Subject: Wall spraying robot for our hire fleet

We hire out machines to fit-out contractors. They can't find enough painters, and our sprayers come back battered. We want a self-driving battery robot that sprays putty, primer and latex paint on indoor walls and ceilings. It should work along a wall strip by strip. We would take 150 a year.

It must pass doorways 900 mm wide and 2,000 mm high, and fit a site lift 1.2 m deep. Dry, it may weigh 750 kg. Rooms are up to 3.2 m high, and each stop should cover a strip at least 1.5 m wide. It needs 40 litres of paint on board, filled from pails, and 250 bar at the pump. Our stock of spray tips uses 7/8-14 guards. Count 3 kg for the spray head with its filled hose.

Floors are raw screed. They slope up to 3 degrees where it sprays, and one wheel may stand 8 mm out of the plane of the others. With everything lowered it must climb ramps of 1 in 10, and on the flat travel at 0.8 m/s. A charge has to last four hours at a mean draw of 2 kW. Our chargers give 48 V and 60 A. Dust and splashes are constant, so IP54.

Other trades work around it. It must stop before it hurts anyone, with stop functions to ISO 13849, level d.

We can pay about EUR 60,000 each. The builder is a sheet-metal and machining shop. It has money for one small mould and no more, and two fitters put each robot together, so whatever can be built and tried on a bench should be. Hirers will knock it about, and our depot must be able to reach the pump, filters and electrics without taking the machine apart.

**Design reasoning**

**What the brief turns into**

Frame: -x faces the wall, z is up from the floor. With 750 kg dry and about 70 kg of paint, a ramp of 1 in 10 asks for 820 × 9.81 × 0.1 = 804 N, plus about 160 N of rolling drag. The other hard case is geometry: a machine that passes a 2 m door must then spray at 3.2 m, and one that passes 900 mm must cover 1.5 m.

**1. Reach without a long arm**

A single long arm on the base would need about 2.3 m to reach the upper corners of a strip. With 3 kg at its end and, say, 40 kg of its own, its root would carry 9.81 × (3 × 2.3 + 40 × 1.15) = 519 Nm. I split the work instead: a telescopic mast lifts, a telescopic traverse moves sideways, and a short arm only aims. The root then carries about 50 Nm.

**2. A mast that folds under a door**

- Two stages of 700 mm each and a carriage with 1,060 mm of stroke give 2,460 mm of lift. One tall column would not pass the door.
- The fixed mast is welded S235 channel, 200 × 40 × 6. The stages have 180 × 25 side members of 6061, light because the drive lifts them.
- A 25 × 10 ball screw lifts the first stage. Two 3 mm ropes over sheaves lift the second at twice the speed, which saves a third lift drive.
- With estimated weights of 47 kg for the first stage, 64 for the second and 60 for all it carries, the nut sees (47 + 2 × 124) × 9.81 = 2.9 kN. The motor gives 3.2 Nm × 2 × 0.9 × 2π / 0.010 = 3.6 kN through its 2:1 belt; I rate the drive at 3.4.
- A brake sits on each lift screw itself, so at rest no load hangs on a belt. The column needs 2,900 × 0.010 / 2π = 4.6 Nm; the brake holds 9.
- The carriage has the same motor with a 20 mm lead, so half the rating: 1.7 kN against about 0.6 kN of weight.

**3. A 1.5 m strip from a 740 mm beam**

One fixed rail for 1.5 m would jam in the doorway. Three sliding plates, each moving 280 mm either way, give ±840 mm. A 16 × 10 screw drives the first, and rope loops drive the other two. The arm gets a third of the screw's 1,300 N and three times its speed.

**4. An arm of four axes**

Mast and traverse already give two directions, so a ready-made six-axis arm would pay for axes twice. Two joint sizes serve all four axes. Each has a frameless motor, a 100:1 strain-wave gear, a brake and its own driver board, with one cable through the hollow middle.

- Root, held level, with estimated link weights: 9.81 × (4.3 × 0.20 + 2.7 × 0.44 + 2.1 × 0.50 + 3 × 0.67) = 50 Nm, against 61 rated.
- Elbow: about 20 Nm against 61.
- Wrist: the head alone takes 3 × 9.81 × 0.20 = 6 Nm, against 10. The gun roll has the same joint, and the gun sits on its axis.

**5. Stepping along a wall on raw screed**

Two driven wheels with castors would have to turn out and back for each strip. Four steered, driven wheels crab sideways.

- The ramp takes 964 N × 0.09 m / 4 = 22 Nm a wheel; each hub drive is rated at 34. At 600 degrees a second a 180 mm wheel runs at 0.94 m/s.
- Each module turns on a crossed-roller ring. Its 100-tooth gear, a 32-tooth pinion and a 50:1 gearhead make 156:1.
- Four rigid wheels would leave one in the air. The rear pair therefore rocks on a 16 mm pin. It stops when a module's plate has closed its 6 mm gap to the deck, 330 mm from the pin; over the 520 mm track that is 9 mm.
- Battery and pump lie low, against tipping.

**6. Paint under pressure, cables in a narrow gap**

- The tank is 316 mm inside and 625 high: 49 litres. Paint runs through a strainer, a 250 bar piston pump, a prime valve and three filters to the hose.
- Between cabinet and traverse there are 340 mm for two hanging drag chains. Each loop takes 2 × 65 + 35 = 165 mm, and the bracket between them 10. That fixes the bend at R65, which is 8.1 diameters of an 8 mm cable, against 7.5 allowed.
- The hose there is 5/16 inch, which bends to 55 mm.

**7. Stopping near people**

Two laser scanners, two flank radars and a bumper all round feed a safety relay. At full speed the wheels stop in 0.94² / (2 × 1.6) = 0.28 m, after 0.09 m for each tenth of a second of response. While the mast is raised, the relay holds travel to 0.2 m/s. An inclinometer trips at 4.4 degrees, and is passed over on ramps with the mast lowered.

**Making 150 a year with one mould**

- Base, cabinet and mast: laser-cut or sawn steel, bent and welded. This is the builder's own trade and needs no tooling beyond a welding jig for the mast.
- Stage members, traverse plates and arm links: 6061, sawn or cut and milled. Mast rails lie in milled beds 1 mm deep, and a shim picked to the measured gap lies on each of their blocks, so welded channels needn't be exact.
- Steering gears: C45, turned and hobbed.
- Joint housings and shafts: turned.
- Tank: 304, welded tight.
- Arm shells and covers: printed PA12. Five shapes at 150 each don't earn five moulds.
- Filter box: the one mould. Four a robot make 600 a year. It has 3 mm walls and 1 degree of draft.
- Bought: battery, drives, motors, strain-wave gears, screws, rails, wheels, pump, filters, gun, hoses, chains and sensors.

**Order of assembly**

1. Weld the base; fit battery, wheel drivers and skirt, then the front wheel modules and the rocking rear axle, each module built on the bench.
2. Set on the cabinet, its wired plate, door and roof.
3. Slide in the pump; add tank, drain, bay wall, stirrer and hatch.
4. Build the stages aside, with the carriage and its drive, and shim the blocks between them. Slide them into the mast, shim the outer blocks, add the column's drive, and bolt the mast to the deck.
5. Connect the paint hoses. Stack the traverse and tension its ropes through windows in the plates.
6. Hang the chains before the arm, because the arm chain's upper screws lie under the root joint.
7. Mount the arm, whose joints are tested on the bench.

**Service**

- Two screwed panels and the control door open the cabinet.
- The bay wall unscrews. With the tank drained, the suction sleeve slides down and the pump comes out to the rear.
- Battery and wheel modules need the robot jacked up on its four pads. That is slower than a drawer; whether it suits the depot is still to be asked.

**Check against the brief**

- Doorway: met, with the traverse in the middle. The robot is 800 mm over the bumpers. A fixed spout would reach 180 mm past them, so the drain's valve ends in a hose tail, and a loose hose is pushed onto it only to drain. On the left the traverse's paint hose turns back round the end of the outer plate. Laid flat, that bow would stand about 65 mm past the bumper, leave 34 mm of the 900 and scrape along a door frame with up to 250 bar in it. It therefore climbs 78 mm while it crosses 80: √(80² + 78²) = 112 mm give it a bend of 56, and it stays 14 mm behind the bumper's line. Height is 1,780 mm at the junction box and about 1,860 over the hose's bow.
- Lift 1.2 m deep: met, 990 mm with the arm upright.
- Mass: too close to call. The design mass is 600 kg, but a sum of estimated weights gives 668, or 693 with the larger battery that four hours need. That leaves 57 of the 750 kg, on estimates; work out the real weights before release, and weigh the first one.
- Height 3.2 m: met for reach, as the nozzle can rise to 4.0 m. Below about 600 mm the gun can't stand square to the wall, and leans steeply at the skirting; the film there is to be tested.
- Strip: met, 1.68 m against 1.5.
- Paint: met, 49 litres against 40, with a hatch for pails.
- Pressure: met at the pump. With putty at 3 L/min I estimate 130 bar left at the tip; to be tested.
- Tip guard 7/8-14: met by the bought gun.
- Head of 3 kg: met by the torques above, with a fifth in hand at the root.
- Slope of 3 degrees: met by the trip, at 4.4, but unproven against tipping. A front wheel that also stands 8 mm high on the upper side leans the frame 8 / 520 = 0.9 degrees more, and a trip at 3.5 would stop the robot there. With half a degree in hand that makes 3 + 0.9 + 0.5 = 4.4 degrees. I estimate tipping at 12 degrees with everything out and a full tank; to be calculated from the real weights and tested, and no robot is hired out with this trip before the test allows it.
- Wheel 8 mm out of plane: met, 9 mm.
- Ramp and speed: met, 22 of 34 Nm and 0.94 m/s.
- Four hours: missed once the battery ages. New and drained almost fully it lasts 48 × 173 / 2,000 = 4.15 h, but with a fifth lost to age and a tenth held back only 4.15 × 0.8 × 0.9 = 3.0 h. To last four even then, the battery must have 2,000 × 4 / (48 × 0.8 × 0.9) = 231 Ah; that adds about 25 kg, and its room between the webs has to be worked out.
- Charger: met, 48 V and 60 A socket.
- IP54: still open. Many parts outside the cabinet have no rating yet, among them the lift, traverse and stirrer motors, the lift screws' brakes, the scanners, the camera, the stop button and the charging socket; order all such parts to IP54, then test the robot.
- Stopping before it hurts anyone: not shown. The protective fields must be worked out to ISO 13855, with response times and the run-on of lifts, traverse and arm.
- ISO 13849, level d: each stop function must be calculated from its parts' failure data and diagnostics, then validated.
- One mould, two fitters: met by the filter box and the bench-built units.
- Depot access: met for pump, filters and cabinet, by the panels and the bay wall; the filters stand in the open beside the mast. The battery, for which the robot must be jacked up, is still to be agreed with the depot.
- Self-driving: computer, camera and scanners are in the model; the software isn't, and has to be tried on site.
- Rough handling: the upright arm stands 100 mm ahead of the bumper and needs a transport guard.
- Price: not costed; parts and fitting hours must be summed against EUR 60,000 before release. Bent and welded sheet, printed shells, the rope-driven stages and our own four-axis arm serve it.
- Other weak spots: the arm's bus cable bends at exactly 7.5 diameters (60 / 8), and the ratings of belts and chain cables are to be confirmed when ordering.

The model below still has the battery of 173 Ah. It can't be released with it.

design.py (build123d, millimetres) builds the pieces and their assembly, and ends with product, the parts list, where each made piece names the folder of its shop programs. Its other words: bodies: what moves as one, the first standing still; joins: how the copies of a body hold; joints: a tree, each at 0 in the pose drawn; stops: copies that meet at the end of a range; couples: gears, screws, belts and cables; rolls: how it runs on the floor; cables: drawn only; order: each copy with the way it comes from, and how far; show: about six seconds of the product at work; along: threaded on before the wire is fixed; slings: cloth or cord fast to two bodies; yearly: how many are made in a year; spec: the ratings, loads, sizes and flows of such a product; drives: what moves each axis; tools: tool points with their payload. Part 1 of 7:

FILE: design.py
"""Wall spraying robot: a steered base, a two-stage mast with a carriage, a telescopic traverse and a four-axis arm.

-x is the front, toward the wall; -y is the robot's left."""
import math
from bisect import bisect
from collections import defaultdict, namedtuple
from contextlib import contextmanager
from functools import cache
from itertools import accumulate

from build123d import *


# ---------------------------------------------------------------- cables and hoses
MAIN_D, FEED_D, MOTOR_D, BUS_D, PHASE_D = 11, 12, 10, 8, 7
LIFT_LEAD_D, PUMP_LEAD_D, ARM_BUS_D, STIRRER_LEAD_D, WIRE_D, COAX_D = 14, 16, 8, 6, 4, 3
LIFT_CORE_D, TRAVERSE_LEAD_D, FEEDBACK_D = 7, 8, 7  # screened chain cables, which like the arm's bus are rated to flex at 7.5 diameters
MAST_LEADS = [*[LIFT_CORE_D] * 3, TRAVERSE_LEAD_D, FEEDBACK_D, FEEDBACK_D, ARM_BUS_D]  # side by side in the mast chain, from the hose inward
LANE_FIRST, LANE_PITCH, LEAD_R = -17, 8.5, 40  # their places across that chain; their bends where they lie still
HOSE_D, HOSE_BORE, HOSE_R = 16, 10, 65  # thermoplastic airless hose, 25 MPa: 3/8 inch, which bends to 60
CHAIN_HOSE_D, CHAIN_HOSE_R = 13, 65  # from the mast's coil to the traverse: 5/16 inch, which bends to 55
PAINT_D, PAINT_BORE, PAINT_R = 11, 6.4, 55  # the return and the arm's whip: 1/4 inch, which bends to 50
HOSE_GRIP, CLIP_W, CLIP_T = 0.4, 9, 0.7  # how much a ferrule, tail or clip squeezes a hose; a worm-drive clip's band, DIN 3017

# ---------------------------------------------------------------- base
BASE_L, BASE_W, BASE_R = 850, 760, 70
DECK_Z, DECK_T = 241, 12
DECK_TOP = DECK_Z + DECK_T
EDGE_BREAK = 0.4  # of the deck's rim; thin sheets are brushed to as much
COVER_T, COVER_INSET, COVER_WINDOW = 2, 12, (-246, 246, -335, 335)
COVER_SEAM = 1
SKIRT_Z, SKIRT_T, SKIRT_X, SKIRT_Y, SKIRT_CUT = 45, 2, 420, 375, 40
SKIRT_H = DECK_Z - SKIRT_Z
SKIRT_FLANGE = 28
SILL_H, SILL_FLANGE = 24, 14  # carries the bumper past the doors
DOOR_W, DOOR_T, DOOR_GAP, DOOR_SWING = 300, 2, 2, 110
DOOR_H = SKIRT_H - SILL_H - 2 * DOOR_GAP
JAMB = DOOR_W / 2 + DOOR_GAP
DOOR_STOP, DOOR_STOP_Z = (30, 20), 60
BUMPER_H, BUMPER_DEPTH, BUMPER_Z, BUMPER_LEAD_Y = 20, 25, 11, 170  # all round, 16 proud of the latches and 18 or more of the deck
HINGE_PIN, HINGE_HOLES, HINGE_PITCH = 4, (14, 15), 100
LATCH_INSET, LATCH_BODY, LATCH_HOLES, LATCH_CAM = 35, (22, 84), 52, -25
WEB_X, WEB_T, WEB_W, WEB_Z = 190, 8, 690, 54
JACK_PAD, JACK_AT = (36, 40, 8), (188, 322)  # under the webs' ends
TRAY_T, TRAY_W, TRAY_H = 4, 600, 45
BATTERY = (370, 560, 186)
WAY_X, WAY_Y, WAY_L, WAY_W = 134, -296, 104, 36  # cable way from the base to the cabinet
WAY_HOLES, WAY_D, WAY_SEAL_D, WAY_SEAL_FIT = (96, 134, 172), 25, 30, 2
WAY_LEADS = {"Battery lead seal": [(-6, 0, MAIN_D), (6, 0, MAIN_D)], "Wheel lead seal": [(0, -5.3, FEED_D), (-4.6, 5.2, BUS_D), (4.6, 5.2, BUS_D)],
             "Hub lead seal": [(0, -5, FEED_D), (0, 6, BUS_D)]}  # each lead's place and diameter in the seals over the three conduits
PLINTH_X, PLINTH_L, PLINTH_W, PLINTH_H, PLINTH_T, PLINTH_R = 150, 180, 660, 100, 6, 12
HUB_Y, HUB_Z, HUB = 112, 140, (50, 50, 24)  # the sensor hubs
WHEEL_DRIVER = (75, 100, 27)
SCANNER_X, SCANNER_D, SCANNER_H, SCANNER_PCD = 345, 80, 88, 60
FRONT_SCANNER_X, SCANNER_LEAD, SCANNER_HOLE = -370, (7, 26), 12  # the second scanner, before the mast; each one's lead, from its axis
SCANNER_LEADS = [(x + SCANNER_LEAD[0], SCANNER_LEAD[1]) for x in (FRONT_SCANNER_X, SCANNER_X)]
RADAR, RADAR_AT, RADAR_LEAD_Y, RADAR_GLAND = (30, 50, 45), (17, 283), 290, (10, 8)  # one on each flank, where mast and plinth shade both scanners

# ---------------------------------------------------------------- wheel modules
WHEEL_X, WHEEL_Y, WHEEL_D, WHEEL_W = 305, 260, 180, 60
AXLE_Z = WHEEL_D / 2
STEER_RANGE, STEER_STOP, STOP_R, STOP_PIN, STOP_PIN_OUT = 130, 135, 72, (10, 22), 9  # the controller's range; where the stop pins meet
MODULE_T, MODULE_W, MODULE_L, MODULE_TAIL, MODULE_HOLES = 15, 156, 240, 170, [(-55, 55), (55, 55), (-55, -85), (55, -85)]
RECESS, RING_RECESS, LEAD_WAY, MODULE_SLOT = 2, 7, 12, 16  # the seats that locate pillars and ring; the ways for the wheel motor's leads in carrier and plate
SLIP_FLANGE, SLIP_PCD, SLIP_CORE, SLIP_DROP, SLIP_ARM = (54, 3), 47, 30, 9, (55, 7.5)  # the slip ring in the gear's bore; how far it stands below the gear; its outlet arm
ROCK_GAP, ROCKER_L, ROCKER_T, ROCKER_H, ROCKER_END, ROCKER_X, ROCKER_HOLES = 6, 344, 15, 60, 30, 62.5, (-100, -158)  # the rear wheels' pendulum axle
PIVOT_PIN, PIVOT_BUSH, PIVOT_BLOCK, PIVOT_BOLTS, PIVOT_PLAY = (16, 140), (18, 24, 1), (30, 71), (-40, 0, 40), 0.3  # the play is that at each end of the block
RING_D, RING_BORE, RING_H, RING_SPLIT, RING_OUTER_PCD, RING_INNER_PCD, RING_SCREWS = 120, 55, 15, 85, 105, 65, 8  # crossed-roller ring RU85
GEAR_M, GEAR_TEETH, PINION_TEETH, GEAR_W, GEAR_HUB, GEAR_PILOT, GEAR_BORE, BACKLASH = 2, 100, 32, 16, 2, 3, 40, 0.15
STEER_CENTRES = GEAR_M * (GEAR_TEETH + PINION_TEETH) / 2
MODULE_Z = DECK_Z - ROCK_GAP - MODULE_T
PIVOT_Z = MODULE_Z - ROCKER_H / 2
ROCK = round(math.degrees(math.asin(ROCK_GAP / (WHEEL_Y + MODULE_L - MODULE_TAIL))), 2)  # until a module's plate meets the deck: one wheel may stand 9 high or low
RING_Z = MODULE_Z + RING_RECESS - RING_H
GEAR_Z = RING_Z - GEAR_HUB - GEAR_W
SLIP_Z = RING_Z + GEAR_PILOT
FORK_Y, FORK_T, FORK_W, FORK_TOP, FORK_NOTCH, FORK_BOLTS = -35, 20, 116, 100, 10, (-34, -17, 17, 34)
MUD_T, MUD_Z, MUD_FLAT, MUD_SLOPE, MUD_W, MUD_SCREWS = 1.5, 183, 40, 32, 66, (31, 176)  # the mudguard
HUB_GEAR_D, HUB_FLANGE_D, HUB_MOTOR_PCD, HUB_PCD, HUB_FACE = 84, 112, 98, 46, 15  # a flat motor and its gear lie inside the wheel
PILLAR_D, PILLAR_H, PILLARS = 20, 32, [(-41, -154), (41, -154)]
STEER_PLATE_T, PINION_HUB, HOME_Y, HOME_L, HOME_MARK, HOME_GAP = 8, (34, 9), -88, 40, 10, 1
STEER_PLATE_Z = MODULE_Z + 2 * RECESS - PILLAR_H - STEER_PLATE_T
PILLAR_SEATS = [(x, y + STEER_CENTRES) for x, y in PILLARS]
GEARHEAD_PILOT, GEARHEAD_PCD, GEARHEAD_SHAFT, GEARHEAD_KEY = 50, 70, 14, 5  # planetary gearhead, frame 60

# ---------------------------------------------------------------- cabinet
FLOOR_Z, FLOOR_T = DECK_TOP + PLINTH_H, 6
FLOOR_TOP = FLOOR_Z + FLOOR_T
CAB_FRONT, CAB_REAR, CAB_LEFT, CAB_RIGHT, CAB_Z, CAB_TOP, CAB_T = 60, 400, -350, 20, 355, 1420, 2
PARTITION_END = 370
CAB_Y = (CAB_LEFT + CAB_RIGHT) / 2
PANEL_T, PANEL_FLANGE = 3, 30
BAY_RIGHT, BAY_TOP, BAY_CUT = 350, 610, 40
VENT_L, VENT_W, VENT_PITCH, VENT_COUNT, VENT_Z = 36, 7, (62, 28), (4, 5), 470
BAY_VENT_Y, SIDE_VENT_X = 168, 220
LEAD_SLOTS, LEAD_SLOT_Z, PUMP_LEAD_AT, ROOF_LEAD_AT = (-307, -55), 1397, (240, 500), (250, -25)
LEAD_SLOT, GROMMET_LARGE, GROMMET_MEDIUM, GROMMET_SMALL, GROMMET_FIT, GROMMET_LIP = (54, 26, 10), 32, 20, 10, 1.2, 2
PUMP_GROMMET = [(6, 0, PUMP_LEAD_D), (-6, 0, WIRE_D), (-12, 0, WIRE_D)]  # each lead's place and diameter
ROOF_GROMMET = [(0, 3, STIRRER_LEAD_D), (0, -5, WIRE_D), (6, -1, WIRE_D), (-6, -1, WIRE_D)]
SLOT_FIRST, SLOT_STAGGER = -21, 5.4  # the mast chain's leads pass their grommet in two rows
SLOT_GROMMETS = {"Slot grommet": [*[(SLOT_FIRST + k * SLOT_STAGGER, (-1) ** k * SLOT_STAGGER, d) for k, d in enumerate(MAST_LEADS)], (18, 0, WIRE_D)],
                 "Right slot grommet": [(10, 0, LIFT_LEAD_D), (-5, 0, WIRE_D), (-14, 0, WIRE_D)]}
CONTROL_Y, CONTROL_Z, CONTROL_H, CONTROL_HINGES = -160, 1137, 495, 370
CONTROL_LATCHES = (-110, 150)
REBATE_DEPTH, REBATE_LAP, DOOR_SEAL = 10, 10, (8, 9.5)  # the frame behind the control door; its seal's width and free height
SIDE_GUARD, SIDE_GUARD_AT, SIDE_GUARD_SCREWS = (110, 390), (312, 1172), (40, 170)
CONSOLE_Y, CONSOLE_Z, CONSOLE_W, CONSOLE_H, CONSOLE_DEPTH = -30, 115, 190, 210, 22  # from the door's middle
BUTTON_PITCH, BUTTON_HOLE = (60, 66), 22.5  # IEC 60947-5-1 panel hole
SERVICE_X, SERVICE_Z, SERVICE_W, SERVICE_H, SERVICE_LAP = 240, 1135, 280, 490, 22
LOWER_X, LOWER_Z, LOWER_H = 230, 560, 370  # a second service opening on the left, beside the drives
SOCKET_X, ISOLATOR_X, SOCKET_D, SOCKET_HOLES = -38, 40, 40, 45  # from the pocket's middle
POCKET_X, POCKET_Z, POCKET_W, POCKET_H, POCKET_DEPTH = 180, 810, 165, 95, 25
MOUNT_SPACER, MOUNT_T, MOUNT_W, MOUNT_H, MOUNT_Z = 14, 3, 310, 960, 900
MOUNT_HOLES = (110, 460)
MOUNT_X = CAB_FRONT + PANEL_T + MOUNT_SPACER + MOUNT_T
SWITCHGEAR = [("Computer", -45, 365, 150), ("Contactor", -90, 85, 56), ("Contactor", -20, 85, 56), ("Main fuse", 50, 85, 84), ("Branch fuse", -137, 85, 56),
              ("Servo drive", -75, -95, 160), ("Servo drive", -5, -95, 160), ("Servo drive", 65, -95, 160), ("Pump drive", -35, -320, 170), ("Converter", 90, -320, 160),
              ("Brake chopper", 127, -110, 120), ("Charge fuse", 100, 85, 56), ("Precharge unit", 137, 85, 56),
              ("Stop contactor", -130, -230, 58), ("Stop contactor", -130, -325, 58)]  # place on the plate and height
RAIL_DEVICES = [("Safety relay", -81), ("Terminal block", 5), ("Terminal block", 86)]
IO_BOARD, IO_HOLES, BOARD_T = (80, 110), (70, 100), 1.6
IO_PLUGS = {"supply": (-15, -44), "bus": (15, -44), "stop": (-28, -30), "stirrer": (-28, -12), "valve": (-28, 8), "lamp": (-28, 28), "console": (28, -14), "level": (0, 44)}
IO_PLUG_H = 9
FAN, FAN_T, FAN_HOLES, FAN_BORE = 92, 38, 82.5, 87
AIR_BOX, AIR_BOX_T, AIR_BOSSES, AIR_BOSS_D, DRAFT, MAT_T = (232, 132, 20), 3, (124, 84), 7, 1, 10  # covers a whole field of vents
INNER_FAN_AT, FAN_BRACKET = (314, -42, 690), (108, 116, 30)  # stirs the cabinet's air up past drives and computer
CAMERA_AT, CAMERA, LAMP_AT, ROOF_COIL_AT = (335, -128), (90, 90, 160), (365, -315), (190, -228)
SOUNDER_AT, SOUNDER = (360, -230), (56, 76, 42)
ANTENNA_AT, ANTENNA, COAX_SOCKET = (170, -20), (48, 14), (83, 60)  # the computer's antenna, outside the steel cabinet, and its socket on the computer
DRUM_D, DRUM_CORE, DRUM_H, DRUM_T, DRUM_HOLES = 220, 166, 72, 4, 30

# ---------------------------------------------------------------- tank, pump and filters
TANK_X, TANK_Y, TANK_D, TANK_T, TANK_TOP = 230, 184, 320, 2, 1235
TANK_PLATE_T, RIM_T, RIM_D, RIM_BORE, RIM_PCD = 4, 6, 324, 270, 296
SIGHT_ANGLES, SIGHT_W, SIGHT_L, SIGHT_Z, SIGHT_LAP, TANK_SEAM = (-15, 100), 18, 440, 945, 12, 200
SIGHT_T = 2  # of the strip, which lies inside so that the paint presses it on, and of its elastic bed
POST_W, POSTS, BAY_SCREWS = 20, [(388, 35, 0), (72, 338, 90), (348, 338, 90), (72, 48, 90)], (390, 570)  # x, y and the angle at which each faces the bay's wall
DRAIN_AT, DRAIN_Z, DRAIN_D, DRAIN_L, DRAIN_BORE = (158, 308), 395, 26, 12, 13  # the nipple in the tank's floor; the height of the valve outside the bay
TAIL_D, TAIL_L, DRAIN_HEX, DRAIN_STUB, DRAIN_HOLE, DRAIN_AXIS = 16, 26, 6, 24, 21.5, 34  # hose tails; the bulkhead's hexagon, thread and hole; the valve's outlet, from its mouth
OUTLET_Y, OUTLET_D, OUTLET_BORE, OUTLET_L, PRESSURE_Z = 254, 32, 26, 40, 405
INLET_Z, SLEEVE_D, SLEEVE_Z, SLEEVE_LAP = (470, 540), 42, (510, 600), 30  # the pump's inlet spigot; the sleeve slides down it, off the tank's outlet
Port = namedtuple("Port", "d pitch thread across nut ferrule length seal_d seal_t hose bore")  # a stub, its bonded seal, and the swivel union that is crimped on its hose
G12 = Port(20.955, 1.814, 14, 27, 20, 20, 44, 28.6, 2.5, HOSE_D, HOSE_BORE)  # G1/2, ISO 228
G14 = Port(13.157, 1.337, 11, 19, 16, 15, 36, 20.6, 2, PAINT_D, PAINT_BORE)  # G1/4, ISO 228
PUMP_PORT_X, CRIMP_L, HOSE_LOOP = 104, 18, (-9, 205, 100, 305)  # a hose in its ferrule; the pressure hose's loop: x, its two y and its height
PUMP_FOOT, PUMP_HOLES = 9, [(122, 110), (380, 70), (200, 300), (380, 280)]
FLOOR_BOLTS = [(85, -240), (215, -240), (85, -30), (215, -30), (85, 100), (85, 200)]
HOOD_W, HOOD_D, HOOD_H, HOOD_T, HOOD_TURN, HOOD_X = 230, 90, 175, 3, 45, -35
HATCH_X, HATCH_TAB, HATCH_HINGES, HATCH_SWITCH_X, LID_SCREWS = 37, (190, 70), 130, 177, (90, 150, 210, 270)  # the lid's rear part opens for a pail or a hand
HATCH_SWING = round(math.degrees(math.acos((HOOD_X + HOOD_D / 2 - HATCH_X) / math.hypot(HATCH_TAB[0] - HATCH_X, HINGE_PIN)) + math.atan2(HINGE_PIN, HATCH_TAB[0] - HATCH_X)), 2)  # past centre, onto the hood
HATCH_LEAD_BOW = (70, 1410)  # radius and height
STIRRER_D, STIRRER_L, STIRRER_SOCKET, PADDLE_W, PADDLE_H, PADDLE_T = 25, 715, 34, 210, 260, 3
LID_TOP = TANK_TOP + RIM_T + TANK_PLATE_T
RETURN_Y, LEVEL_Y, RETURN_TUBE, RETURN_COLLAR = 100, -85, (13.5, 80), 10
STIRRER_STUB, STIRRER_STUB_Z, STIRRER_ARCH = (30, 100), 32, (58, 1580)  # the motor's terminal housing; the bow of its leads
FILTER_X, FILTER_Y, FILTER_Z, FILTER_D, FILTER_L = 14, 306, 480, 50, 200
VALVE_DROP, FILTER_PITCH = 30, FILTER_L + G12.seal_t
VALVE_INLET, VALVE_RETURN, VALVE_COIL, VALVE_LEAD_AT = 30, (40, -20), (36, 63), (274, 495)  # the prime valve's ports and coil, from its top's middle; where its lead leaves the bay
UNION_Z = FILTER_Z + G12.seal_t + 3 * FILTER_PITCH
FILTER_PLATE, CLAMP_Z, CLAMP_HOLES = (122, 300, 6), (755, 935), 34
P_CLIP = (20, 12, 1)  # the return hose's clips: reach, width and thickness
MAST_COIL_Y, MAST_COIL_Z, COIL_STRAPS = 243, 1325, (-7, 7)
SPOUT_D, SPOUT_R = 22, 70  # the drain's hose

# ---------------------------------------------------------------- mast
MAST_X, MAST_Y, MAST_TOP = -125, 220, 1590
CHANNEL_W, CHANNEL_H, CHANNEL_T = 200, 40, 6
MAST_REAR = MAST_X + CHANNEL_W / 2
CLAMP_DEPTH = FILTER_X - MAST_REAR - FILTER_PLATE[2]
FOOT_T, FOOT = 12, (-240, 58, -300, 300)
FOOT_BOLTS = [(-215, 282), (-80, 282), (35, 190)]
MAST_Z = DECK_TOP + FOOT_T
TIE_T, TIE_H = 10, 150
SHELF_Z, DRIVE_T, GUSSET_Y, GUSSET_T, GUSSET_L = 1490, 12, (-62, 44), 12, 70  # a gusset stands close on each side of the screw
SHELF_END, SHELF_W, SHELF_CUT = 158, (40.5, 45.5), (15.5, 26)  # the cut corner lets the tank's lid pass
COLUMN_W, COLUMN_T, PLATE_T = 180, 25, 10
COLUMN_STROKE, COLUMN_RAISED = 700, 110  # of each stage
Stage = namedtuple("Stage", "rear y bottom top raised")
STAGE_1 = Stage(rear=-40, y=190, bottom=395, top=1720, raised=COLUMN_RAISED)
STAGE_2 = Stage(rear=-55, y=135, bottom=505, top=1888, raised=2 * COLUMN_RAISED)
RAIL_INSET, RAIL_PITCH = 45, 60
RAIL_SEAT, SHIM = 1, (56, 44)  # the milled bed of a mast rail; as thick a shim, picked to the measured gap, lies on each of its blocks
BLOCK_Z = (1050, 1450)  # guide blocks with the mast lowered
ROPE_X, ROPE_D, LIFT_SHEAVE_D, SHEAVE_W, SHEAVE_DROP = -160, 3, 64, 16, 55
ANCHOR, ANCHOR_ROPE, ANCHOR_HOLES, ANCHOR_Z = (36, 36, 16), 10.5, 11, (1380, 570)
TERMINAL_IN, TERMINAL_THREAD, TERMINAL_OUT = 10, 22, 28  # a rope's end: in its anchor, to be set 4 either way; its thread; outside the anchor
HEAD_1_H, HEAD_2_H, HEAD_1_WINDOW, HEAD_2_WINDOW, HEAD_BAR = 130, 155, (135, 32), (76, 100), 28
CHEEK_H, CHEEK_T, CHEEK_HOLES = 280, 3, [(-11, -60), (-11, -260), (-150, -110), (-150, -260)]
CHEEK_SLOTS = [((-120, -8), 44, 6), ((-26, -65), 8, 40)]  # middle, width and height
STAGE_TIE_H, STAGE_TIE_Z, STAGE_FOOT_H = 70, 1100, 160
FLOOR_LIFT = 6  # of the inner stage's bottom plate
SCREW_OFFSET, BELT_CENTRES, BELT_TAKE_UP = 56, 101, (-3, 1.5)  # a 370 belt is taut at 101; the motor slides in slots
MOTOR_SINK, PILOT_PLAY = 4, 0.6  # of the motor's screws; of its pilot in the slot
COLUMN_SCREW_X = STAGE_1.rear + PLATE_T + SCREW_OFFSET
SCREW_D, SCREW_END, NUT_D, NUT_PCD, NUT_FLANGE = 25, 17, 40, 51, 12  # ball screw 25, DIN 69051 nut
NUT_BRACKET_W, NUT_BRACKET_H, NUT_BOLTS, COLUMN_NUT_Z = 80, 50, (52, 26), 490
SERVO_FACE, SERVO_PILOT, SERVO_PCD, SERVO_SHAFT, SERVO_KEY = 80, 70, 90, 19, 6  # servo motor, frame 80
SUPPORT_PILOT, SUPPORT_PCD, PULLEY_SEAT = 50, 62, (12, 4)  # support unit FK17
PULLEY_SMALL, PULLEY_LARGE, BELT_W, BELT_T = 34, 69, 25, 2.5  # HTD 5M, 22 and 44 teeth
PULLEY_HUB, PULLEY_FLANGE, PULLEY_FACE = 2, 1, BELT_W + 2  # a short hub keeps the belt's pull close to the bearings
BELT_Z = PULLEY_HUB + PULLEY_FLANGE + PULLEY_FACE / 2  # the belt's middle, from a pulley's lower face
GUARD_D, GUARD_H, GUARD_T, GUARD_EAR = 81, 40, 2, 48
SCREW_FOOT_D, SCREW_FOOT_H, SCREW_FOOT_PCD = 60, 16, 48
ANVIL_WAY = 26  # under each lift screw, for the anvil that backs the foot bearing's inner ring as the screw is pressed in
SCREW_BRAKE_D, SCREW_BRAKE_H, BRAKE_SEAT = 64, 38, (20, 6)  # on each lift screw itself, so that no load hangs on a belt
OUTRIGGER_X, JUNCTION_AT, JUNCTION = -115, (-145, -85), (90, 60, 100)
ENTRY_TOP, ENTRY_PITCH = 86, 11  # where the chains' leads enter the junction box, one under another
Guide = namedtuple("Guide", "rail_w rail_h height block_w block_l holes rail_screw block_screw sunk rail_hole")
GUIDE_20 = Guide(20, 17.5, 30, 44, 77.5, (36, 32), 5, 5, 8.5, 6)  # profile rail HGH20CA; its blocks are tapped 6 deep
GUIDE_15 = Guide(15, 15, 28, 34, 61.4, (26, 26), 4, 4, 5.3, 4.5)  # profile rail HGH15CA; its blocks are tapped 5 deep
BUFFER, MAST_BUFFER = (16, 30, 18), (24, 36, 24)  # of the traverse and of the lifts, each wider and higher than its block's tunnel
MAST_RAIL_L = COLUMN_STROKE + BLOCK_Z[1] - BLOCK_Z[0] + GUIDE_20.block_l
MAST_RAIL_Z = BLOCK_Z[1] + GUIDE_20.block_l / 2 - MAST_RAIL_L / 2  # its middle, with the mast lowered

# ---------------------------------------------------------------- carriage and traverse
CARRIAGE_STROKE, CARRIAGE_LEFT, CARRIAGE_BLOCK_Z = 1060, 10, (1635, 1815)
CARRIAGE_RAIL_L = CARRIAGE_STROKE + CARRIAGE_BLOCK_Z[1] - CARRIAGE_BLOCK_Z[0] + GUIDE_20.block_l
CARRIAGE_X = STAGE_2.rear - COLUMN_W - GUIDE_20.height
CARRIAGE_W, CARRIAGE_T, CARRIAGE_Z, CARRIAGE_NUT_Z = 300, 20, 1595, 1690
CARRIAGE_SCREW_X = CARRIAGE_X + SCREW_OFFSET
BEAM_L, BEAM_H, BEAM_T, BEAM_Z = 740, 190, 15, 1780
BEAM_X, BEAM_STEP = CARRIAGE_X - CARRIAGE_T, BEAM_T + GUIDE_15.height
TRAVERSE_STROKE, TRAVERSE_AT = 280, -130
BEAM_RAIL_Z, BEAM_BLOCK_Y = (25, 165), 40
BEAM_RAIL_L = 2 * (TRAVERSE_STROKE + BEAM_BLOCK_Y) + GUIDE_15.block_l
BEAM_SCREW_X, BEAM_SCREW_Z, BEAM_WINDOW, BEAM_WINDOW_H = -22, 76, (-360, 356), 60
BEAM_NUT_Y, BEAM_NUT_L, BEAM_NUT_D, BEAM_NUT_PCD, BEAM_UNIT_HOLES = -22, 50, 28, 38, 37  # ball screw 16
BEAM_MOTOR_Y, BEAM_SUPPORT_Y, BEAM_COLLAR = 330, -340, 34
BEAM_LOCK_NUT, BEAM_SUPPORT_HOLES = (-17, -9.1), (-5, 21)  # along the screw, from the support's middle
BEAM_SHEAVE_D, BEAM_SHEAVE_Y, LOOP_Z = 50, 340, (125, 65)
ROPE_WINDOW, ROPE_WINDOW_Y = (48, 36, 6), 38  # for the spanners, over each stud of a rear anchor
SHIELD_L, SHIELD_H, SHIELD_T, SHIELD_FOOT, SHIELD_R = 630, 235, 2, 46, 45
GANTRY_T, GANTRY_R, GANTRY_Y, GANTRY_POST, GANTRY_H, GANTRY_ROOF = 5, 8, (-250, 290), 60, 245, 82
SHOE_T, ARM_SHOE_Y = 8, -35
COUPLING, COUPLING_AT = (14, 36, 19), (-27, -160)  # where the arm's thin hose begins, on the shield's foot
# A chain's divider parts the hose from the cables; the tab at each end lies on the loop's outer (1) or inner (-1) face.
Chain = namedtuple("Chain", "width height radius pitch lengths divider tabs", defaults=[(1, 1)])
MAST_CHAIN = Chain(80, 35, CHAIN_HOSE_R, 56, (1230, 724), -21.5)
CARRIAGE_CHAIN = Chain(80, 35, CHAIN_HOSE_R, 56, (620, 535), -13)
BEAM_CHAIN = Chain(60, 30, 100, 50, (554, 155), -10)
ARM_CHAIN = Chain(27, 20, 60, 30, (100, 240), 2, (1, -1))
ARM_PLATE_W, ARM_PLATE_H = 150, BEAM_H + SHIELD_T + 2 * ARM_CHAIN.radius - SHOE_T  # the shoe on its top edge carries the arm chain's upper strand
CHAIN_Y, CHAIN_WALL, CHAIN_TAB, CHAIN_HOLES = -325, 1.5, 45, (16, 34)
MAST_CHAIN_Z, CARRIAGE_CHAIN_Z, BEAM_CHAIN_Y, ARM_CHAIN_Y = 545, 1295, -25, -160  # the middles of the loops

# ---------------------------------------------------------------- arm
ROOT_Z, ROOT_AHEAD, UPPER_ARM_L, FOREARM_L, WRIST_TILT = 2150, 14, 290, 180, 15
ARM_X, ARM_Y = BEAM_X - 3 * BEAM_STEP - BEAM_T - ROOT_AHEAD, 3 * TRAVERSE_AT
Joint = namedtuple("Joint", "d pcd screw link nose out out_z out_pcd out_screw out_n pilot hollow flange spigot seat stator rotor shaft bearing chamber brake room board tube bus spring")
LARGE = Joint(d=94, pcd=82, screw=5, link=16, nose=66, out=54, out_z=24, out_pcd=40, out_screw=6, out_n=6, pilot=24, hollow=14, flange=10, spigot=8,
              seat=70, stator=28, rotor=40, shaft=23, bearing=(20, 32, 7), chamber=76, brake=14, room=24, board=72, tube=(12, 10), bus=ARM_BUS_D, spring=0.4)  # strain wave size 20
SMALL = Joint(d=74, pcd=65, screw=4, link=12, nose=52, out=42, out_z=18, out_pcd=31.5, out_screw=5, out_n=4, pilot=16, hollow=10, flange=8, spigot=6,
              seat=52, stator=20, rotor=29, shaft=17.5, bearing=(15, 24, 5), chamber=58, brake=12, room=24, board=55, tube=(8, 7), bus=WIRE_D, spring=0.25)  # size 14; the bolt circle of ISO 9409-1-31.5-4-M5 with a smaller dowel and no recess
JOINT_SCREWS, BRAKE_D, BRAKE_PCD, BOARD_SPACER, CAP_T, GASKET_T, LEAD_IN, LEAD_HOLE = 6, 52, 44, 6, 5, 1, 0.5, 12
SQUEEZED, BUSH_L = 0.8, 5  # a gasket as fitted; a rubber bush round a lead
SPRING_ROOM, SPRING_W, SPRING_WAVES, SPRING_PRESS = 2, 2.5, 4, 0.2  # the wave spring behind a rotor's rear bearing
ONWARD_PLUG, MOTOR_PLUG_H, COIL_PLUG_H = 17, 10, 6  # where the bus leaves a joint's board, from its axis; how high its sockets stand
PHASE_HOLE, PHASE_INSET, BOARD_WAY, BOARD_WAY_INSET = 4, 2.5, 6, 6  # ways for the motor's and the brake's leads, through the bulkhead and the board
ARM_DOWEL, OUTPUT_RING = (4, 12), (6, 5)  # what clocks each joint and link; how much wider than its tube, and how thick
CLOCK_HOLE = 4.1  # that dowel's hole in the link: the pilot alone centres the joint
ROOT_STEM, ROOT_FOOT, ROOT_BOLTS = 42, 1880, (1895, 1965, 2035)
UPPER_ARM_R, FOREARM_T, FOREARM_R, WRIST_W, WRIST_FOOT = (34, 55), 12, 36, 112, 72
FOREARM_BOLTS = (100, 135, 170)
HAND_T, HAND_W, HAND_TAIL, ROLL_AHEAD, ROLL_Z = 10, 92, -94, 50, 44
SHELL_T, BOSS_D, BOSS_PILOT = 2.5, 10, 2.8
SHELL_PLAY, SHELL_RIM_R = 1.5, 0.8  # of a joint in its shell's opening; the round on that opening's rim
UPPER_SHELL = [(70, -37, 37, -52, 52, 2.8), (150, -43, 43, -72, 72, 2.8), (220, -49, 49, -100, 100, 3), (280, -53, 53, -106, 106, 3), (343, -53, 53, -106, 106, 3)]
FOREARM_SHELL = [(79, -50, 50, -68, 68, 2.6), (124, -54, 54, -84, 84, 2.8), (170, -54, 54, -92, 92, 3), (234, -54, 54, -92, 92, 3)]
HAND_SHELL = [(HAND_TAIL + 1, -45, 45, -83, 83, 3.5), (-40, -45, 45, -83, 83, 3.5), (ROLL_Z - 0.5, -45, 45, -83, 83, 3.5)]
UPPER_BOSSES, FOREARM_BOSSES = [(112, -27), (112, 27), (215, -36), (215, 36)], [(126, -36), (126, 36)]
HAND_BOSSES = [(-37, 18), (37, 18)]
UPPER_COVER = [(-34, -33, 33, -28, 28, 3), (20, -35, 35, -28, 28, 3), (90, -39, 39, -28, 28, 3), (160, -41, 41, -28, 28, 3)]
FOREARM_COVER = [(-35, -33, 33, -28, 28, 3), (10, -26, 34, -28, 28, 3), (70, -23, 31, -28, 28, 3), (100, -6, 29, -28, 28, 3), (128, -6, 27, -28, 28, 3)]
UPPER_COVER_BOSSES, FOREARM_COVER_BOSSES = [(58, -18), (58, 18)], [(62, -14), (75, -12)]
GUN_DISC_D, GUN_DISC_T, GUN_POST, GUN_W, GUN_Z, GUN_BOLTS, NOZZLE = 56, 8, (8, 26, 58), 32, 16, (30, 48), 140
BRAKE_OHMS, GUN_OHMS = 200, 18  # the 24 V coils of a joint's brake, 3 W, and of the gun's needle, 32 W

# ---------------------------------------------------------------- fasteners
PITCH = {3: 0.5, 4: 0.7, 5: 0.8, 6: 1, 8: 1.25, 10: 1.5}
CLEARANCE = {3: 3.4, 3.5: 4, 4: 4.5, 5: 5.5, 6: 6.6, 8: 9, 10: 11}
COUNTERBORE = {4: 8, 5: 9.5, 6: 11, 8: 14}
CAP_HEAD = {3: 5.5, 4: 7, 5: 8.5, 6: 10, 8: 13, 10: 16}
BUTTON_HEAD = {3: 5.7, 4: 7.6, 5: 9.5, 6: 10.5, 8: 14}
CAP, BUTTON, FLAT, GRUB, TAPPING = "ISO4762", "ISO7380", "ISO10642", "ISO4026", "TAPPING"
SEAT_PLAY, BOND_GAP, SLIDE_FIT, K5 = 0.04, 0.03, 0.02, 0.01  # of a pilot in its bore; round a bonded bearing; round a floating one; a journal over its bearing's bore
CLINCH = {4: (5.4, 7.9, 2), 5: (6.4, 8.7, 2), 6: (8.7, 11, 4)}  # self-clinching nuts: hole, body, height
UP, DOWN, REAR, FRONT, RIGHT, LEFT = (0, 0, 1), (0, 0, -1), (1, 0, 0), (-1, 0, 0), (0, 1, 0), (0, -1, 0)
CUT = Mode.SUBTRACT


def depths(j):
    """Where the parts of a joint lie along its axis, behind the face that bears on the link. The room over the board takes its plugs, 17.5 high, and their wires."""
    gear = -j.flange - j.spigot
    stator = gear - 2 - j.stator
    bearing = stator - 2 - j.bearing[2]
    bulkhead = bearing - SPRING_ROOM - 2
    board = bulkhead - j.brake - BOARD_SPACER
    return namedtuple("Depths", "gear stator bearing bulkhead board lead end tube_seat tube_end")(
        gear, stator, bearing, bulkhead, board, board - j.room / 2, board - 2 - j.room, j.out_z - BUSH_L - 1, board - BOARD_T - 1 - OUTPUT_RING[1])


def coil_plugs(j):
    """Where a joint's board has the plugs of motor, brake and gun."""
    r = j.board / 4
    return (-r - 2, r), (-r - 5, 2 - r), (3.5 - r, -4.5 - r)


def ring(pcd, count, start=0):
    """Points on a bolt circle."""
    return [(pcd / 2 * math.cos(math.radians(start + 360 * k / count)), pcd / 2 * math.sin(math.radians(start + 360 * k / count))) for k in range(count)]


def grid(dx, dy):
    """The four corners of a rectangle about the origin."""
    return [(i * dx / 2, k * dy / 2) for i in (-1, 1) for k in (-1, 1)]


def nut_holes(pcd):
    """The six holes of a ball nut's flange, DIN 69051 form B, with the flats across x."""
    return [(x, y) for x, y in ring(pcd, 8) if abs(y) > 1]


def facing(origin, z, x):
    return Location(Plane(origin=origin, z_dir=z, x_dir=x))


# ================================================================ features that many pieces share
def box(x0, x1, y0, y1, z0, z1, mode=Mode.ADD):
    with Locations((x0, y0, z0)):
        Box(x1 - x0, y1 - y0, z1 - z0, align=Align.MIN, mode=mode)


def rod(d, z0, z1, spots=((0, 0),), plane=Plane.XY, mode=Mode.ADD):
    """Round bosses or holes along a plane's normal."""
    with Locations(*[plane.location * Pos(x, y, z0) for x, y in spots]):
        Cylinder(d / 2, z1 - z0, align=(Align.CENTER, Align.CENTER, Align.MIN), mode=mode)


def pad(length, width, radius, z0, z1, at=(0, 0), plane=Plane.XY, mode=Mode.ADD):
    """A boss or pocket with round corners."""
    with BuildSketch(plane.offset(z0)) as outline:
        with Locations(at):
            RectangleRounded(length, width, radius)
    extrude(outline.sketch, amount=z1 - z0, dir=plane.z_dir, mode=mode)


def hexagon(across, z0, z1, mode=Mode.ADD):
    with BuildSketch(Plane.XY.offset(z0)) as outline:
        RegularPolygon(across / 2, 6, major_radius=False)
    extrude(outline.sketch, amount=z1 - z0, mode=mode)


def turned(points, mode=Mode.ADD):
    """A body of revolution about z from (diameter, z) points."""
    with BuildSketch(Plane.XZ) as half:
        Polygon(*[(d / 2, z) for d, z in points], align=None)
    revolve(half.sketch, Axis.Z, mode=mode)


def bent(points, t, r, z0, z1, plane=Plane.XY):
    """Sheet of thickness t along a middle line, bent to the inside radius r."""
    line = [Vector(p) for p in points]
    ways = [(b - a).normalized() for a, b in zip(line, line[1:])]
    lefts = [Vector(-w.Y, w.X) for w in ways]
    with BuildSketch(plane.offset(z0)) as profile:
        with BuildLine():
            for side in (t / 2, -t / 2):
                last = line[0] + lefts[0] * side
                for k in range(1, len(ways)):
                    turn = math.atan2(ways[k - 1].cross(ways[k]).Z, ways[k - 1].dot(ways[k]))
                    back = (r + t / 2) * math.tan(abs(turn) / 2)
                    start, end = line[k] - ways[k - 1] * back + lefts[k - 1] * side, line[k] + ways[k] * back + lefts[k] * side
                    Line(last, start)
                    TangentArc(start, end, tangent=ways[k - 1])
                    last = end
                Line(last, line[-1] + lefts[-1] * side)
            for point, left in ((line[0], lefts[0]), (line[-1], lefts[-1])):
                Line(point + left * t / 2, point - left * t / 2)
        make_face()
    extrude(profile.sketch, amount=z1 - z0, dir=plane.z_dir)


def pan(length, width, depth, t):
    """A tray with its floor on z = 0 and four walls bent up; length and width are taken inside."""
    for across, along, plane in ((length, width, Plane.XZ), (width, length, Plane.YZ)):
        x = across / 2 + t / 2
        bent([(-x, depth), (-x, t / 2), (x, t / 2), (x, depth)], t, t, -along / 2 + t, along / 2 - t, plane)


def vents(plane, at, t):
    with BuildSketch(plane) as slots:
        with Locations(at):
            with GridLocations(*VENT_PITCH, *VENT_COUNT):
                SlotOverall(VENT_L, VENT_W)
    extrude(slots.sketch, amount=2 * t, both=True, mode=CUT)


def teeth(count, width):
    """Involute spur teeth, 20 degrees, with a tooth on +x."""
    pitch_r = GEAR_M * count / 2
    base_r, root_r, tip_r = pitch_r * math.cos(math.radians(20)), pitch_r - 1.25 * GEAR_M, pitch_r + GEAR_M
    involute = lambda r: math.tan(a := math.acos(min(base_r / r, 1))) - a
    half = lambda r: (math.pi * GEAR_M / 2 - BACKLASH) / (2 * pitch_r) + involute(pitch_r) - involute(r)
    spot = lambda r, a: (r * math.cos(a), r * math.sin(a))
    step = 2 * math.pi / count
    with BuildSketch() as wheel:
        with BuildLine():
            edges = []
            for k in range(count):
                up, down = ([spot(r, k * step + way * half(r)) for r in (root_r, pitch_r, tip_r)] for way in (-1, 1))
                edges += [Edge.make_three_point_arc(*up), Edge.make_line(up[2], down[2]), Edge.make_three_point_arc(*down[::-1]),
                          Edge.make_line(down[0], spot(root_r, (k + 1) * step - half(root_r)))]
            add(edges)
        make_face()
    extrude(wheel.sketch, amount=width)


def keyed(d, key, z0, z1, mode=Mode.ADD):
    """A shaft end with its DIN 6885 key on +x, or the bore and keyway that take it."""
    play = 0.02 if mode == CUT else 0
    rod(d + 2 * play, z0, z1, mode=mode)
    box(0, d / 2 + 0.4 * key + 15 * play, -key / 2 - play, key / 2 + play, z0, z1, mode)


def seat(d, z0, z1, spots=((0, 0),)):
    """A bore for a pilot, with its clearance and a lead-in at its mouth, z0."""
    d, c = d + SEAT_PLAY, math.copysign(LEAD_IN, z1 - z0)
    with BuildPart(mode=Mode.PRIVATE) as bore:
        turned([(0, z0), (d + 2 * LEAD_IN, z0), (d, z0 + c), (d, z1), (0, z1)])
    with Locations(*spots):
        add(bore.part, mode=CUT)


def spigot(d, z0, z1):
    """A pilot from z0 out to its chamfered tip."""
    turned([(0, z0), (d, z0), (d, z1 - math.copysign(LEAD_IN, z1 - z0)), (d - 2 * LEAD_IN, z1), (0, z1)])


def screw_holes(piece):
    """The clearance holes, counterbores, countersinks, threads and dowel holes that the assembly plan puts into a piece."""
    tools = []
    for hole in holes[piece].values():
        with BuildSketch(Plane.XZ) as half:
            Polygon(*[(d / 2, z) for d, z in hole.profile], align=None)
        tools.append(Solid.revolve(half.sketch.face(), 360, Axis.Z).moved(hole.at))
    add(tools, mode=CUT)


def cross_section(x, y0, y1, z0, z1, n, mid, slope, side):
    """The outline across X at x: y0 to y1 wide at height mid, z0 to z1 high. n: 2 an ellipse, 3 full, 6 nearly square; (above, below) if they differ. Both halves lean in from mid by slope, the draft."""
    y, half, edges = (y0 + y1) / 2, (y1 - y0) / 2, []
    for high, power in zip((z1 - mid, z0 - mid), n if isinstance(n, tuple) else (n, n)):
        if abs(high) < 1e-6:
            edges.append(Edge.make_line((x, y1, mid), (x, y0, mid)))
            continue
        lean = min(slope * abs(high), 0.6 * half)
        turns = [k * math.pi / 400 for k in range(401)]
        rise = [abs(math.sin(t)) ** (2 / power) if 0 < k < 400 else 0 for k, t in enumerate(turns)]
        fine = [Vector(x, y + (half - lean * r) * math.copysign(abs(math.cos(t)) ** (2 / power), math.cos(t)), mid + high * r) for t, r in zip(turns, rise)]
        run = [0, *accumulate((b - a).length for a, b in zip(fine, fine[1:]))]
        spots = [(bisect(run, s := run[-1] * k / 12) - 1, s) for k in range(1, 12)]
        points = [fine[0], *(fine[i] + (fine[i + 1] - fine[i]) * ((s - run[i]) / (run[i + 1] - run[i])) for i, s in spots), fine[-1]]
        ways = [Vector(0, -lean, way * high).normalized() * (run[-1] / 12) for way in (1, -1)]
        edges.append(Edge.make_spline(points, ways, parameters=list(range(13)), scale=False))
    return Wire([edges[side < 0], Edge.make_line((x, y0, mid), (x, y1, mid))] if side else edges)

def rounded(s, depth, how):
    """Rows that close the end s over depth: a "dome", a barrel about "y" or "z" (which narrows at its tip, for draft), or "flat" with an edge of that radius."""
    x, y0, y1, z0, z1, n, mid = s
    y, out = (y0 + y1) / 2, []
    for f in (0.12, 0.2, 0.3, 0.4, 0.5, 0.6, 0.7, 0.8, 0.87, 0.93, 0.97, 0.99, 1):
        fy, fz = {"dome": (f, f), "y": (1, f), "z": (f, 1 - (1 - f) ** 4 * 1.3), "flat": (1, 1)}[how]
        edge = abs(depth) * (1 - f) * (how == "flat")
        out.append((x + depth * (1 - math.sqrt(1 - f * f)), y + (y0 - y) * fy + edge, y + (y1 - y) * fy - edge, mid + (z0 - mid) * fz + edge, mid + (z1 - mid) * fz - edge, n, mid))
    return out


def even(rows):
    """Rows at even steps, on curves that pass through the given ones and never overshoot them: a loft through uneven sections bulges."""
    flat = [(*r[:5], *(r[5] if isinstance(r[5], tuple) else (r[5], r[5])), r[6]) for r in rows]
    steps = [math.hypot(b[0] - a[0], max(abs(v - u) for u, v in zip(a[1:5], b[1:5]))) for a, b in zip(flat, flat[1:])]
    rates = [[(v - u) / h for u, v in zip(a, b)] for a, b, h in zip(flat, flat[1:], steps)]
    slopes = [rates[0], *([2 * p * q / (p + q) if p * q > 0 else 0 for p, q in zip(a, b)] for a, b in zip(rates, rates[1:])), rates[-1]]
    out, count = [], min(max(round(sum(steps) / 15), 20), 40)
    for i in range(count):
        s, k = i * sum(steps) / (count - 1), 0
        while k < len(steps) - 1 and s > steps[k]:
            s, k = s - steps[k], k + 1
        t, h = s / steps[k], steps[k]
        r = [(1 + 2 * t) * (1 - t) ** 2 * a + t * (1 - t) ** 2 * h * p + t * t * (3 - 2 * t) * b + t * t * (t - 1) * h * q for a, b, p, q in zip(flat[k], flat[k + 1], slopes[k], slopes[k + 1])]
        out.append((*r[:5], (r[5], r[6]), r[7]))
    return out


def laid(rows, wall, start, end, past):
    rows = [(*r[:5], r[5] if len(r) > 5 else 2.5, r[6] if len(r) > 6 else (r[3] + r[4]) / 2) for r in rows]
    if wall:
        slope = lambda k, i: (rows[min(k + 1, len(rows) - 1)][i] - rows[max(k - 1, 0)][i]) / (rows[min(k + 1, len(rows) - 1)][0] - rows[max(k - 1, 0)][0])
        rows = [(r[0], *(r[i] + wall * math.hypot(1, slope(k, i)) * (1 if i % 2 else -1) for i in range(1, 5)), *r[5:]) for k, r in enumerate(rows)]
    for way, how in ((1, start), (-1, end)):
        first, rest = (rows[0], rows[1:]) if way > 0 else (rows[-1], rows[-2::-1])
        first = (first[0] + way * (wall if how else -past * bool(wall)), *first[1:])
        rows = ((rounded(first, way * max(how[0] - wall, 1), how[1]) if how else [first]) + rest)[::way]
    return even(rows)


def sculpted(rows, wall=0.0, start=None, end=None, side=0, past=1.0, draft=1.5, at=Plane.XY):
    """A smooth solid along X through rows (x, y0, y1, z0, z1, n, mid); n and mid may be left off; mid = z0 (a flat bottom) is for solid bodies with square or dome ends only.
    start, end: (depth, "dome", "y", "z" or "flat") closes that end inside the first or last x, round or with an edge radius, and the next row lies further in than depth; None cuts it square and leaves it open.
    With wall: the room inside, which runs past an open end. side: 1 or -1 gives only what lies above or below mid; a room then reaches 1 past it, so that a half shell is the one less the other. at: where X, Y and Z lie."""
    rows = [(*r[:6], r[6] - side * bool(wall)) for r in laid(rows, wall, start, end, past)]
    near = [(rows[max(k - 1, 0)], rows[min(k + 1, len(rows) - 1)]) for k in range(len(rows))]
    steep = [min(math.hypot(1, max(abs(b[1] - a[1]), abs(b[2] - a[2])) / (b[0] - a[0])), 4) for a, b in near]
    return Solid.make_loft([at * cross_section(*r, math.tan(math.radians(draft)) * s, side) for r, s in zip(rows, steep)])


# ================================================================ base frame and skirt
@cache
def make_deck():
    with BuildPart() as p:
        pad(BASE_L, BASE_W, BASE_R, 0, DECK_T)
        chamfer(p.edges().filter_by(Plane.XY), EDGE_BREAK)
        pad(WAY_L, WAY_W, 10, 0, DECK_T, (WAY_X, WAY_Y), mode=CUT)
        rod(SCANNER_HOLE, 0, DECK_T, [*SCANNER_LEADS, *[(RADAR_AT[0], side * RADAR_LEAD_Y) for side in (-1, 1)]], mode=CUT)
        screw_holes("Deck")
    return p.part


def deck_cover(piece, end):
    """A half of the cover; it slides out at its end of the base and frees the wheel modules' screws."""
    x0, x1, y0, y1 = COVER_WINDOW
    with BuildPart() as p:
        pad(BASE_L - 2 * COVER_INSET, BASE_W - 2 * COVER_INSET, BASE_R - COVER_INSET, 0, COVER_T)
        pad(x1 - x0, y1 - y0, 4, 0, COVER_T, mode=CUT)
        rod(SCANNER_HOLE, 0, COVER_T, SCANNER_LEADS, mode=CUT)
        box(*sorted((end * COVER_SEAM / 2, -end * BASE_L)), -BASE_W, BASE_W, 0, COVER_T, CUT)
        screw_holes(piece)
    return p.part


@cache
def make_front_deck_cover():
    return deck_cover("Front deck cover", -1)


@cache
def make_rear_deck_cover():
    return deck_cover("Rear deck cover", 1)


@cache
def make_cross_web():
    height = DECK_Z - WEB_Z
    with BuildPart() as p:
        pad(WEB_W, height, 3, 0, WEB_T, (0, height / 2))
        for y in (-1, 1):
            pad(70, 70, 12, 0, WEB_T, (y * (BATTERY[1] / 2 + 15), height - 75), mode=CUT)
        screw_holes("Cross web")
    return p.part


@cache
def make_jack_pad():
    with BuildPart() as p:
        pad(*JACK_PAD[:2], 4, -JACK_PAD[2], 0)
    return p.part


@cache
def make_battery_tray():
    x = WEB_X + WEB_T + TRAY_T / 2
    with BuildPart() as p:
        bent([(-x, TRAY_H), (-x, TRAY_T / 2), (x, TRAY_T / 2), (x, TRAY_H)], TRAY_T, TRAY_T, -TRAY_W / 2, TRAY_W / 2, Plane.XZ)
        screw_holes("Battery tray")
    return p.part


@cache
def make_plinth():
    with BuildPart() as p:
        pad(PLINTH_L, PLINTH_H, PLINTH_R, -PLINTH_W / 2, PLINTH_W / 2, plane=Plane.XZ)
        pad(PLINTH_L - 2 * PLINTH_T, PLINTH_H - 2 * PLINTH_T, PLINTH_R - PLINTH_T, -PLINTH_W / 2, PLINTH_W / 2, plane=Plane.XZ, mode=CUT)
        rod(WAY_D, -PLINTH_H, PLINTH_H, [(x - PLINTH_X, WAY_Y) for x in WAY_HOLES], mode=CUT)
        screw_holes("Plinth")
    return p.part


@cache
def make_plinth_lid():
    x, half = PLINTH_L / 2 - PLINTH_T - PANEL_T / 2 - 0.2, PLINTH_H / 2 - PLINTH_R
    with BuildPart() as p:
        bent([(-x, PANEL_FLANGE), (-x, PANEL_T / 2), (x, PANEL_T / 2), (x, PANEL_FLANGE)], PANEL_T, PANEL_T, -half, half)
        box(-x + 2.5 * PANEL_T, x - 2.5 * PANEL_T, 0, PANEL_T, -half - 5, half + 5)
        screw_holes("Plinth lid")
    return p.part


def skirt_corner(piece, side):
    """A quarter of the skirt with its cut corner, and a flange under the deck on each long face."""
    t, x, y = SKIRT_T, SKIRT_X - SKIRT_T / 2, side * (SKIRT_Y - SKIRT_T / 2)
    wall, top = SKIRT_H - 2 * t, SKIRT_H - t / 2
    with BuildPart() as p:
        bent([(JAMB, y), (x - SKIRT_CUT, y), (x, y - side * SKIRT_CUT), (x, side * JAMB)], t, t, 0, wall)
        bent([(y, wall - 10), (y, top), (y - side * SKIRT_FLANGE, top)], t, t, JAMB, x - SKIRT_CUT - 20, Plane.YZ)
        bent([(x, wall - 10), (x, top), (x - SKIRT_FLANGE, top)], t, t, *sorted((-side * JAMB, -y + side * (SKIRT_CUT + 20))), Plane.XZ)
        rod(5, SKIRT_X - t, SKIRT_X, [(side * BUMPER_LEAD_Y, BUMPER_Z)], Plane.YZ, CUT)  # the bumper's lead
        screw_holes(piece)
    return p.part


@cache
def make_right_skirt_corner():
    return skirt_corner("Right skirt corner", 1)


@cache
def make_left_skirt_corner():
    return skirt_corner("Left skirt corner", -1)


@cache
def make_front_skirt():
    t = SKIRT_T
    with BuildPart() as p:
        bent([(t / 2, SILL_H + DOOR_GAP), (t / 2, SKIRT_H - t / 2), (t / 2 + SKIRT_FLANGE, SKIRT_H - t / 2)], t, t, -DOOR_W / 2, DOOR_W / 2, Plane.XZ)
        screw_holes("Front skirt")
    return p.part


@cache
def make_door_sill():
    t = SKIRT_T
    with BuildPart() as p:
        bent([(-t / 2, SILL_H), (-t / 2, t / 2), (-SILL_FLANGE, t / 2)], t, t, -JAMB, JAMB, Plane.XZ)
    return p.part


@cache
def make_base_door():
    with BuildPart() as p:
        pad(DOOR_W, DOOR_H, 3, -DOOR_T, 0, plane=Plane.YZ)
        pad(LATCH_BODY[0] + 0.5, LATCH_BODY[1] + 0.5, 1, -DOOR_T, 0, (DOOR_W / 2 - LATCH_INSET, 0), Plane.YZ, CUT)
        screw_holes("Base door")
    return p.part


@cache
def make_door_stop():
    with BuildPart() as p:
        pad(*DOOR_STOP, 3, 0, DOOR_T)
    return p.part


# ================================================================ wheel module
@cache
def make_module_plate():
    with BuildPart() as p:
        pad(MODULE_W, MODULE_L, 12, 0, MODULE_T, (0, MODULE_L / 2 - MODULE_TAIL))
        rod(RING_SPLIT + 2, 0, MODULE_T, mode=CUT)
        box(-MODULE_SLOT / 2, MODULE_SLOT / 2, -MODULE_TAIL, 0, 0, MODULE_T, CUT)
        seat(RING_D, 0, RING_RECESS)
        seat(PILLAR_D, 0, RECESS, PILLARS)
        screw_holes("Module plate")
    return p.part


@cache
def make_rocker_bar():
    """Its origin lies on the pivot."""
    half, top, belly = ROCKER_L / 2, ROCKER_H / 2, ROCKER_L / 8
    with BuildPart() as p:
        with BuildSketch() as side:
            Polygon((-half, top), (-half, top - ROCKER_END), (-belly, -top), (belly, -top), (half, top - ROCKER_END), (half, top), align=None)
            fillet(side.vertices().filter_by(lambda v: v.Y < top), 10)
        extrude(amount=ROCKER_T / 2, both=True)
        screw_holes("Rocker bar")
    return p.part


@cache
def make_pivot_block():
    (width, height), half = PIVOT_BLOCK, ROCKER_X - ROCKER_T / 2 - PIVOT_BUSH[2] - PIVOT_PLAY
    with BuildPart() as p:
        box(-half, half, -width / 2, width / 2, -height, 0)
        screw_holes("Pivot block")
    return p.part


@cache
def make_steering_gear():
    top = GEAR_W + GEAR_HUB
    with BuildPart() as p:
        teeth(GEAR_TEETH, GEAR_W)
        turned([(0, GEAR_W), (RING_SPLIT - 6, GEAR_W), (RING_SPLIT - 6, top), (RING_BORE - 0.04, top), (RING_BORE - 0.04, top + GEAR_PILOT - LEAD_IN),
                (RING_BORE - 1.04, top + GEAR_PILOT), (0, top + GEAR_PILOT)])
        rod(GEAR_BORE, 0, top + GEAR_PILOT, mode=CUT)
        rod(HOME_MARK, 0, GEAR_W, [(0, HOME_Y)], mode=CUT)  # the home switch's mark
        screw_holes("Steering gear")
    return p.part


@cache
def make_steering_pinion():
    with BuildPart() as p:
        teeth(PINION_TEETH, GEAR_W)
        rod(PINION_HUB[0], GEAR_W, GEAR_W + PINION_HUB[1])
        keyed(GEARHEAD_SHAFT, GEARHEAD_KEY, 0, GEAR_W + PINION_HUB[1], CUT)
        screw_holes("Steering pinion")
    return p.part
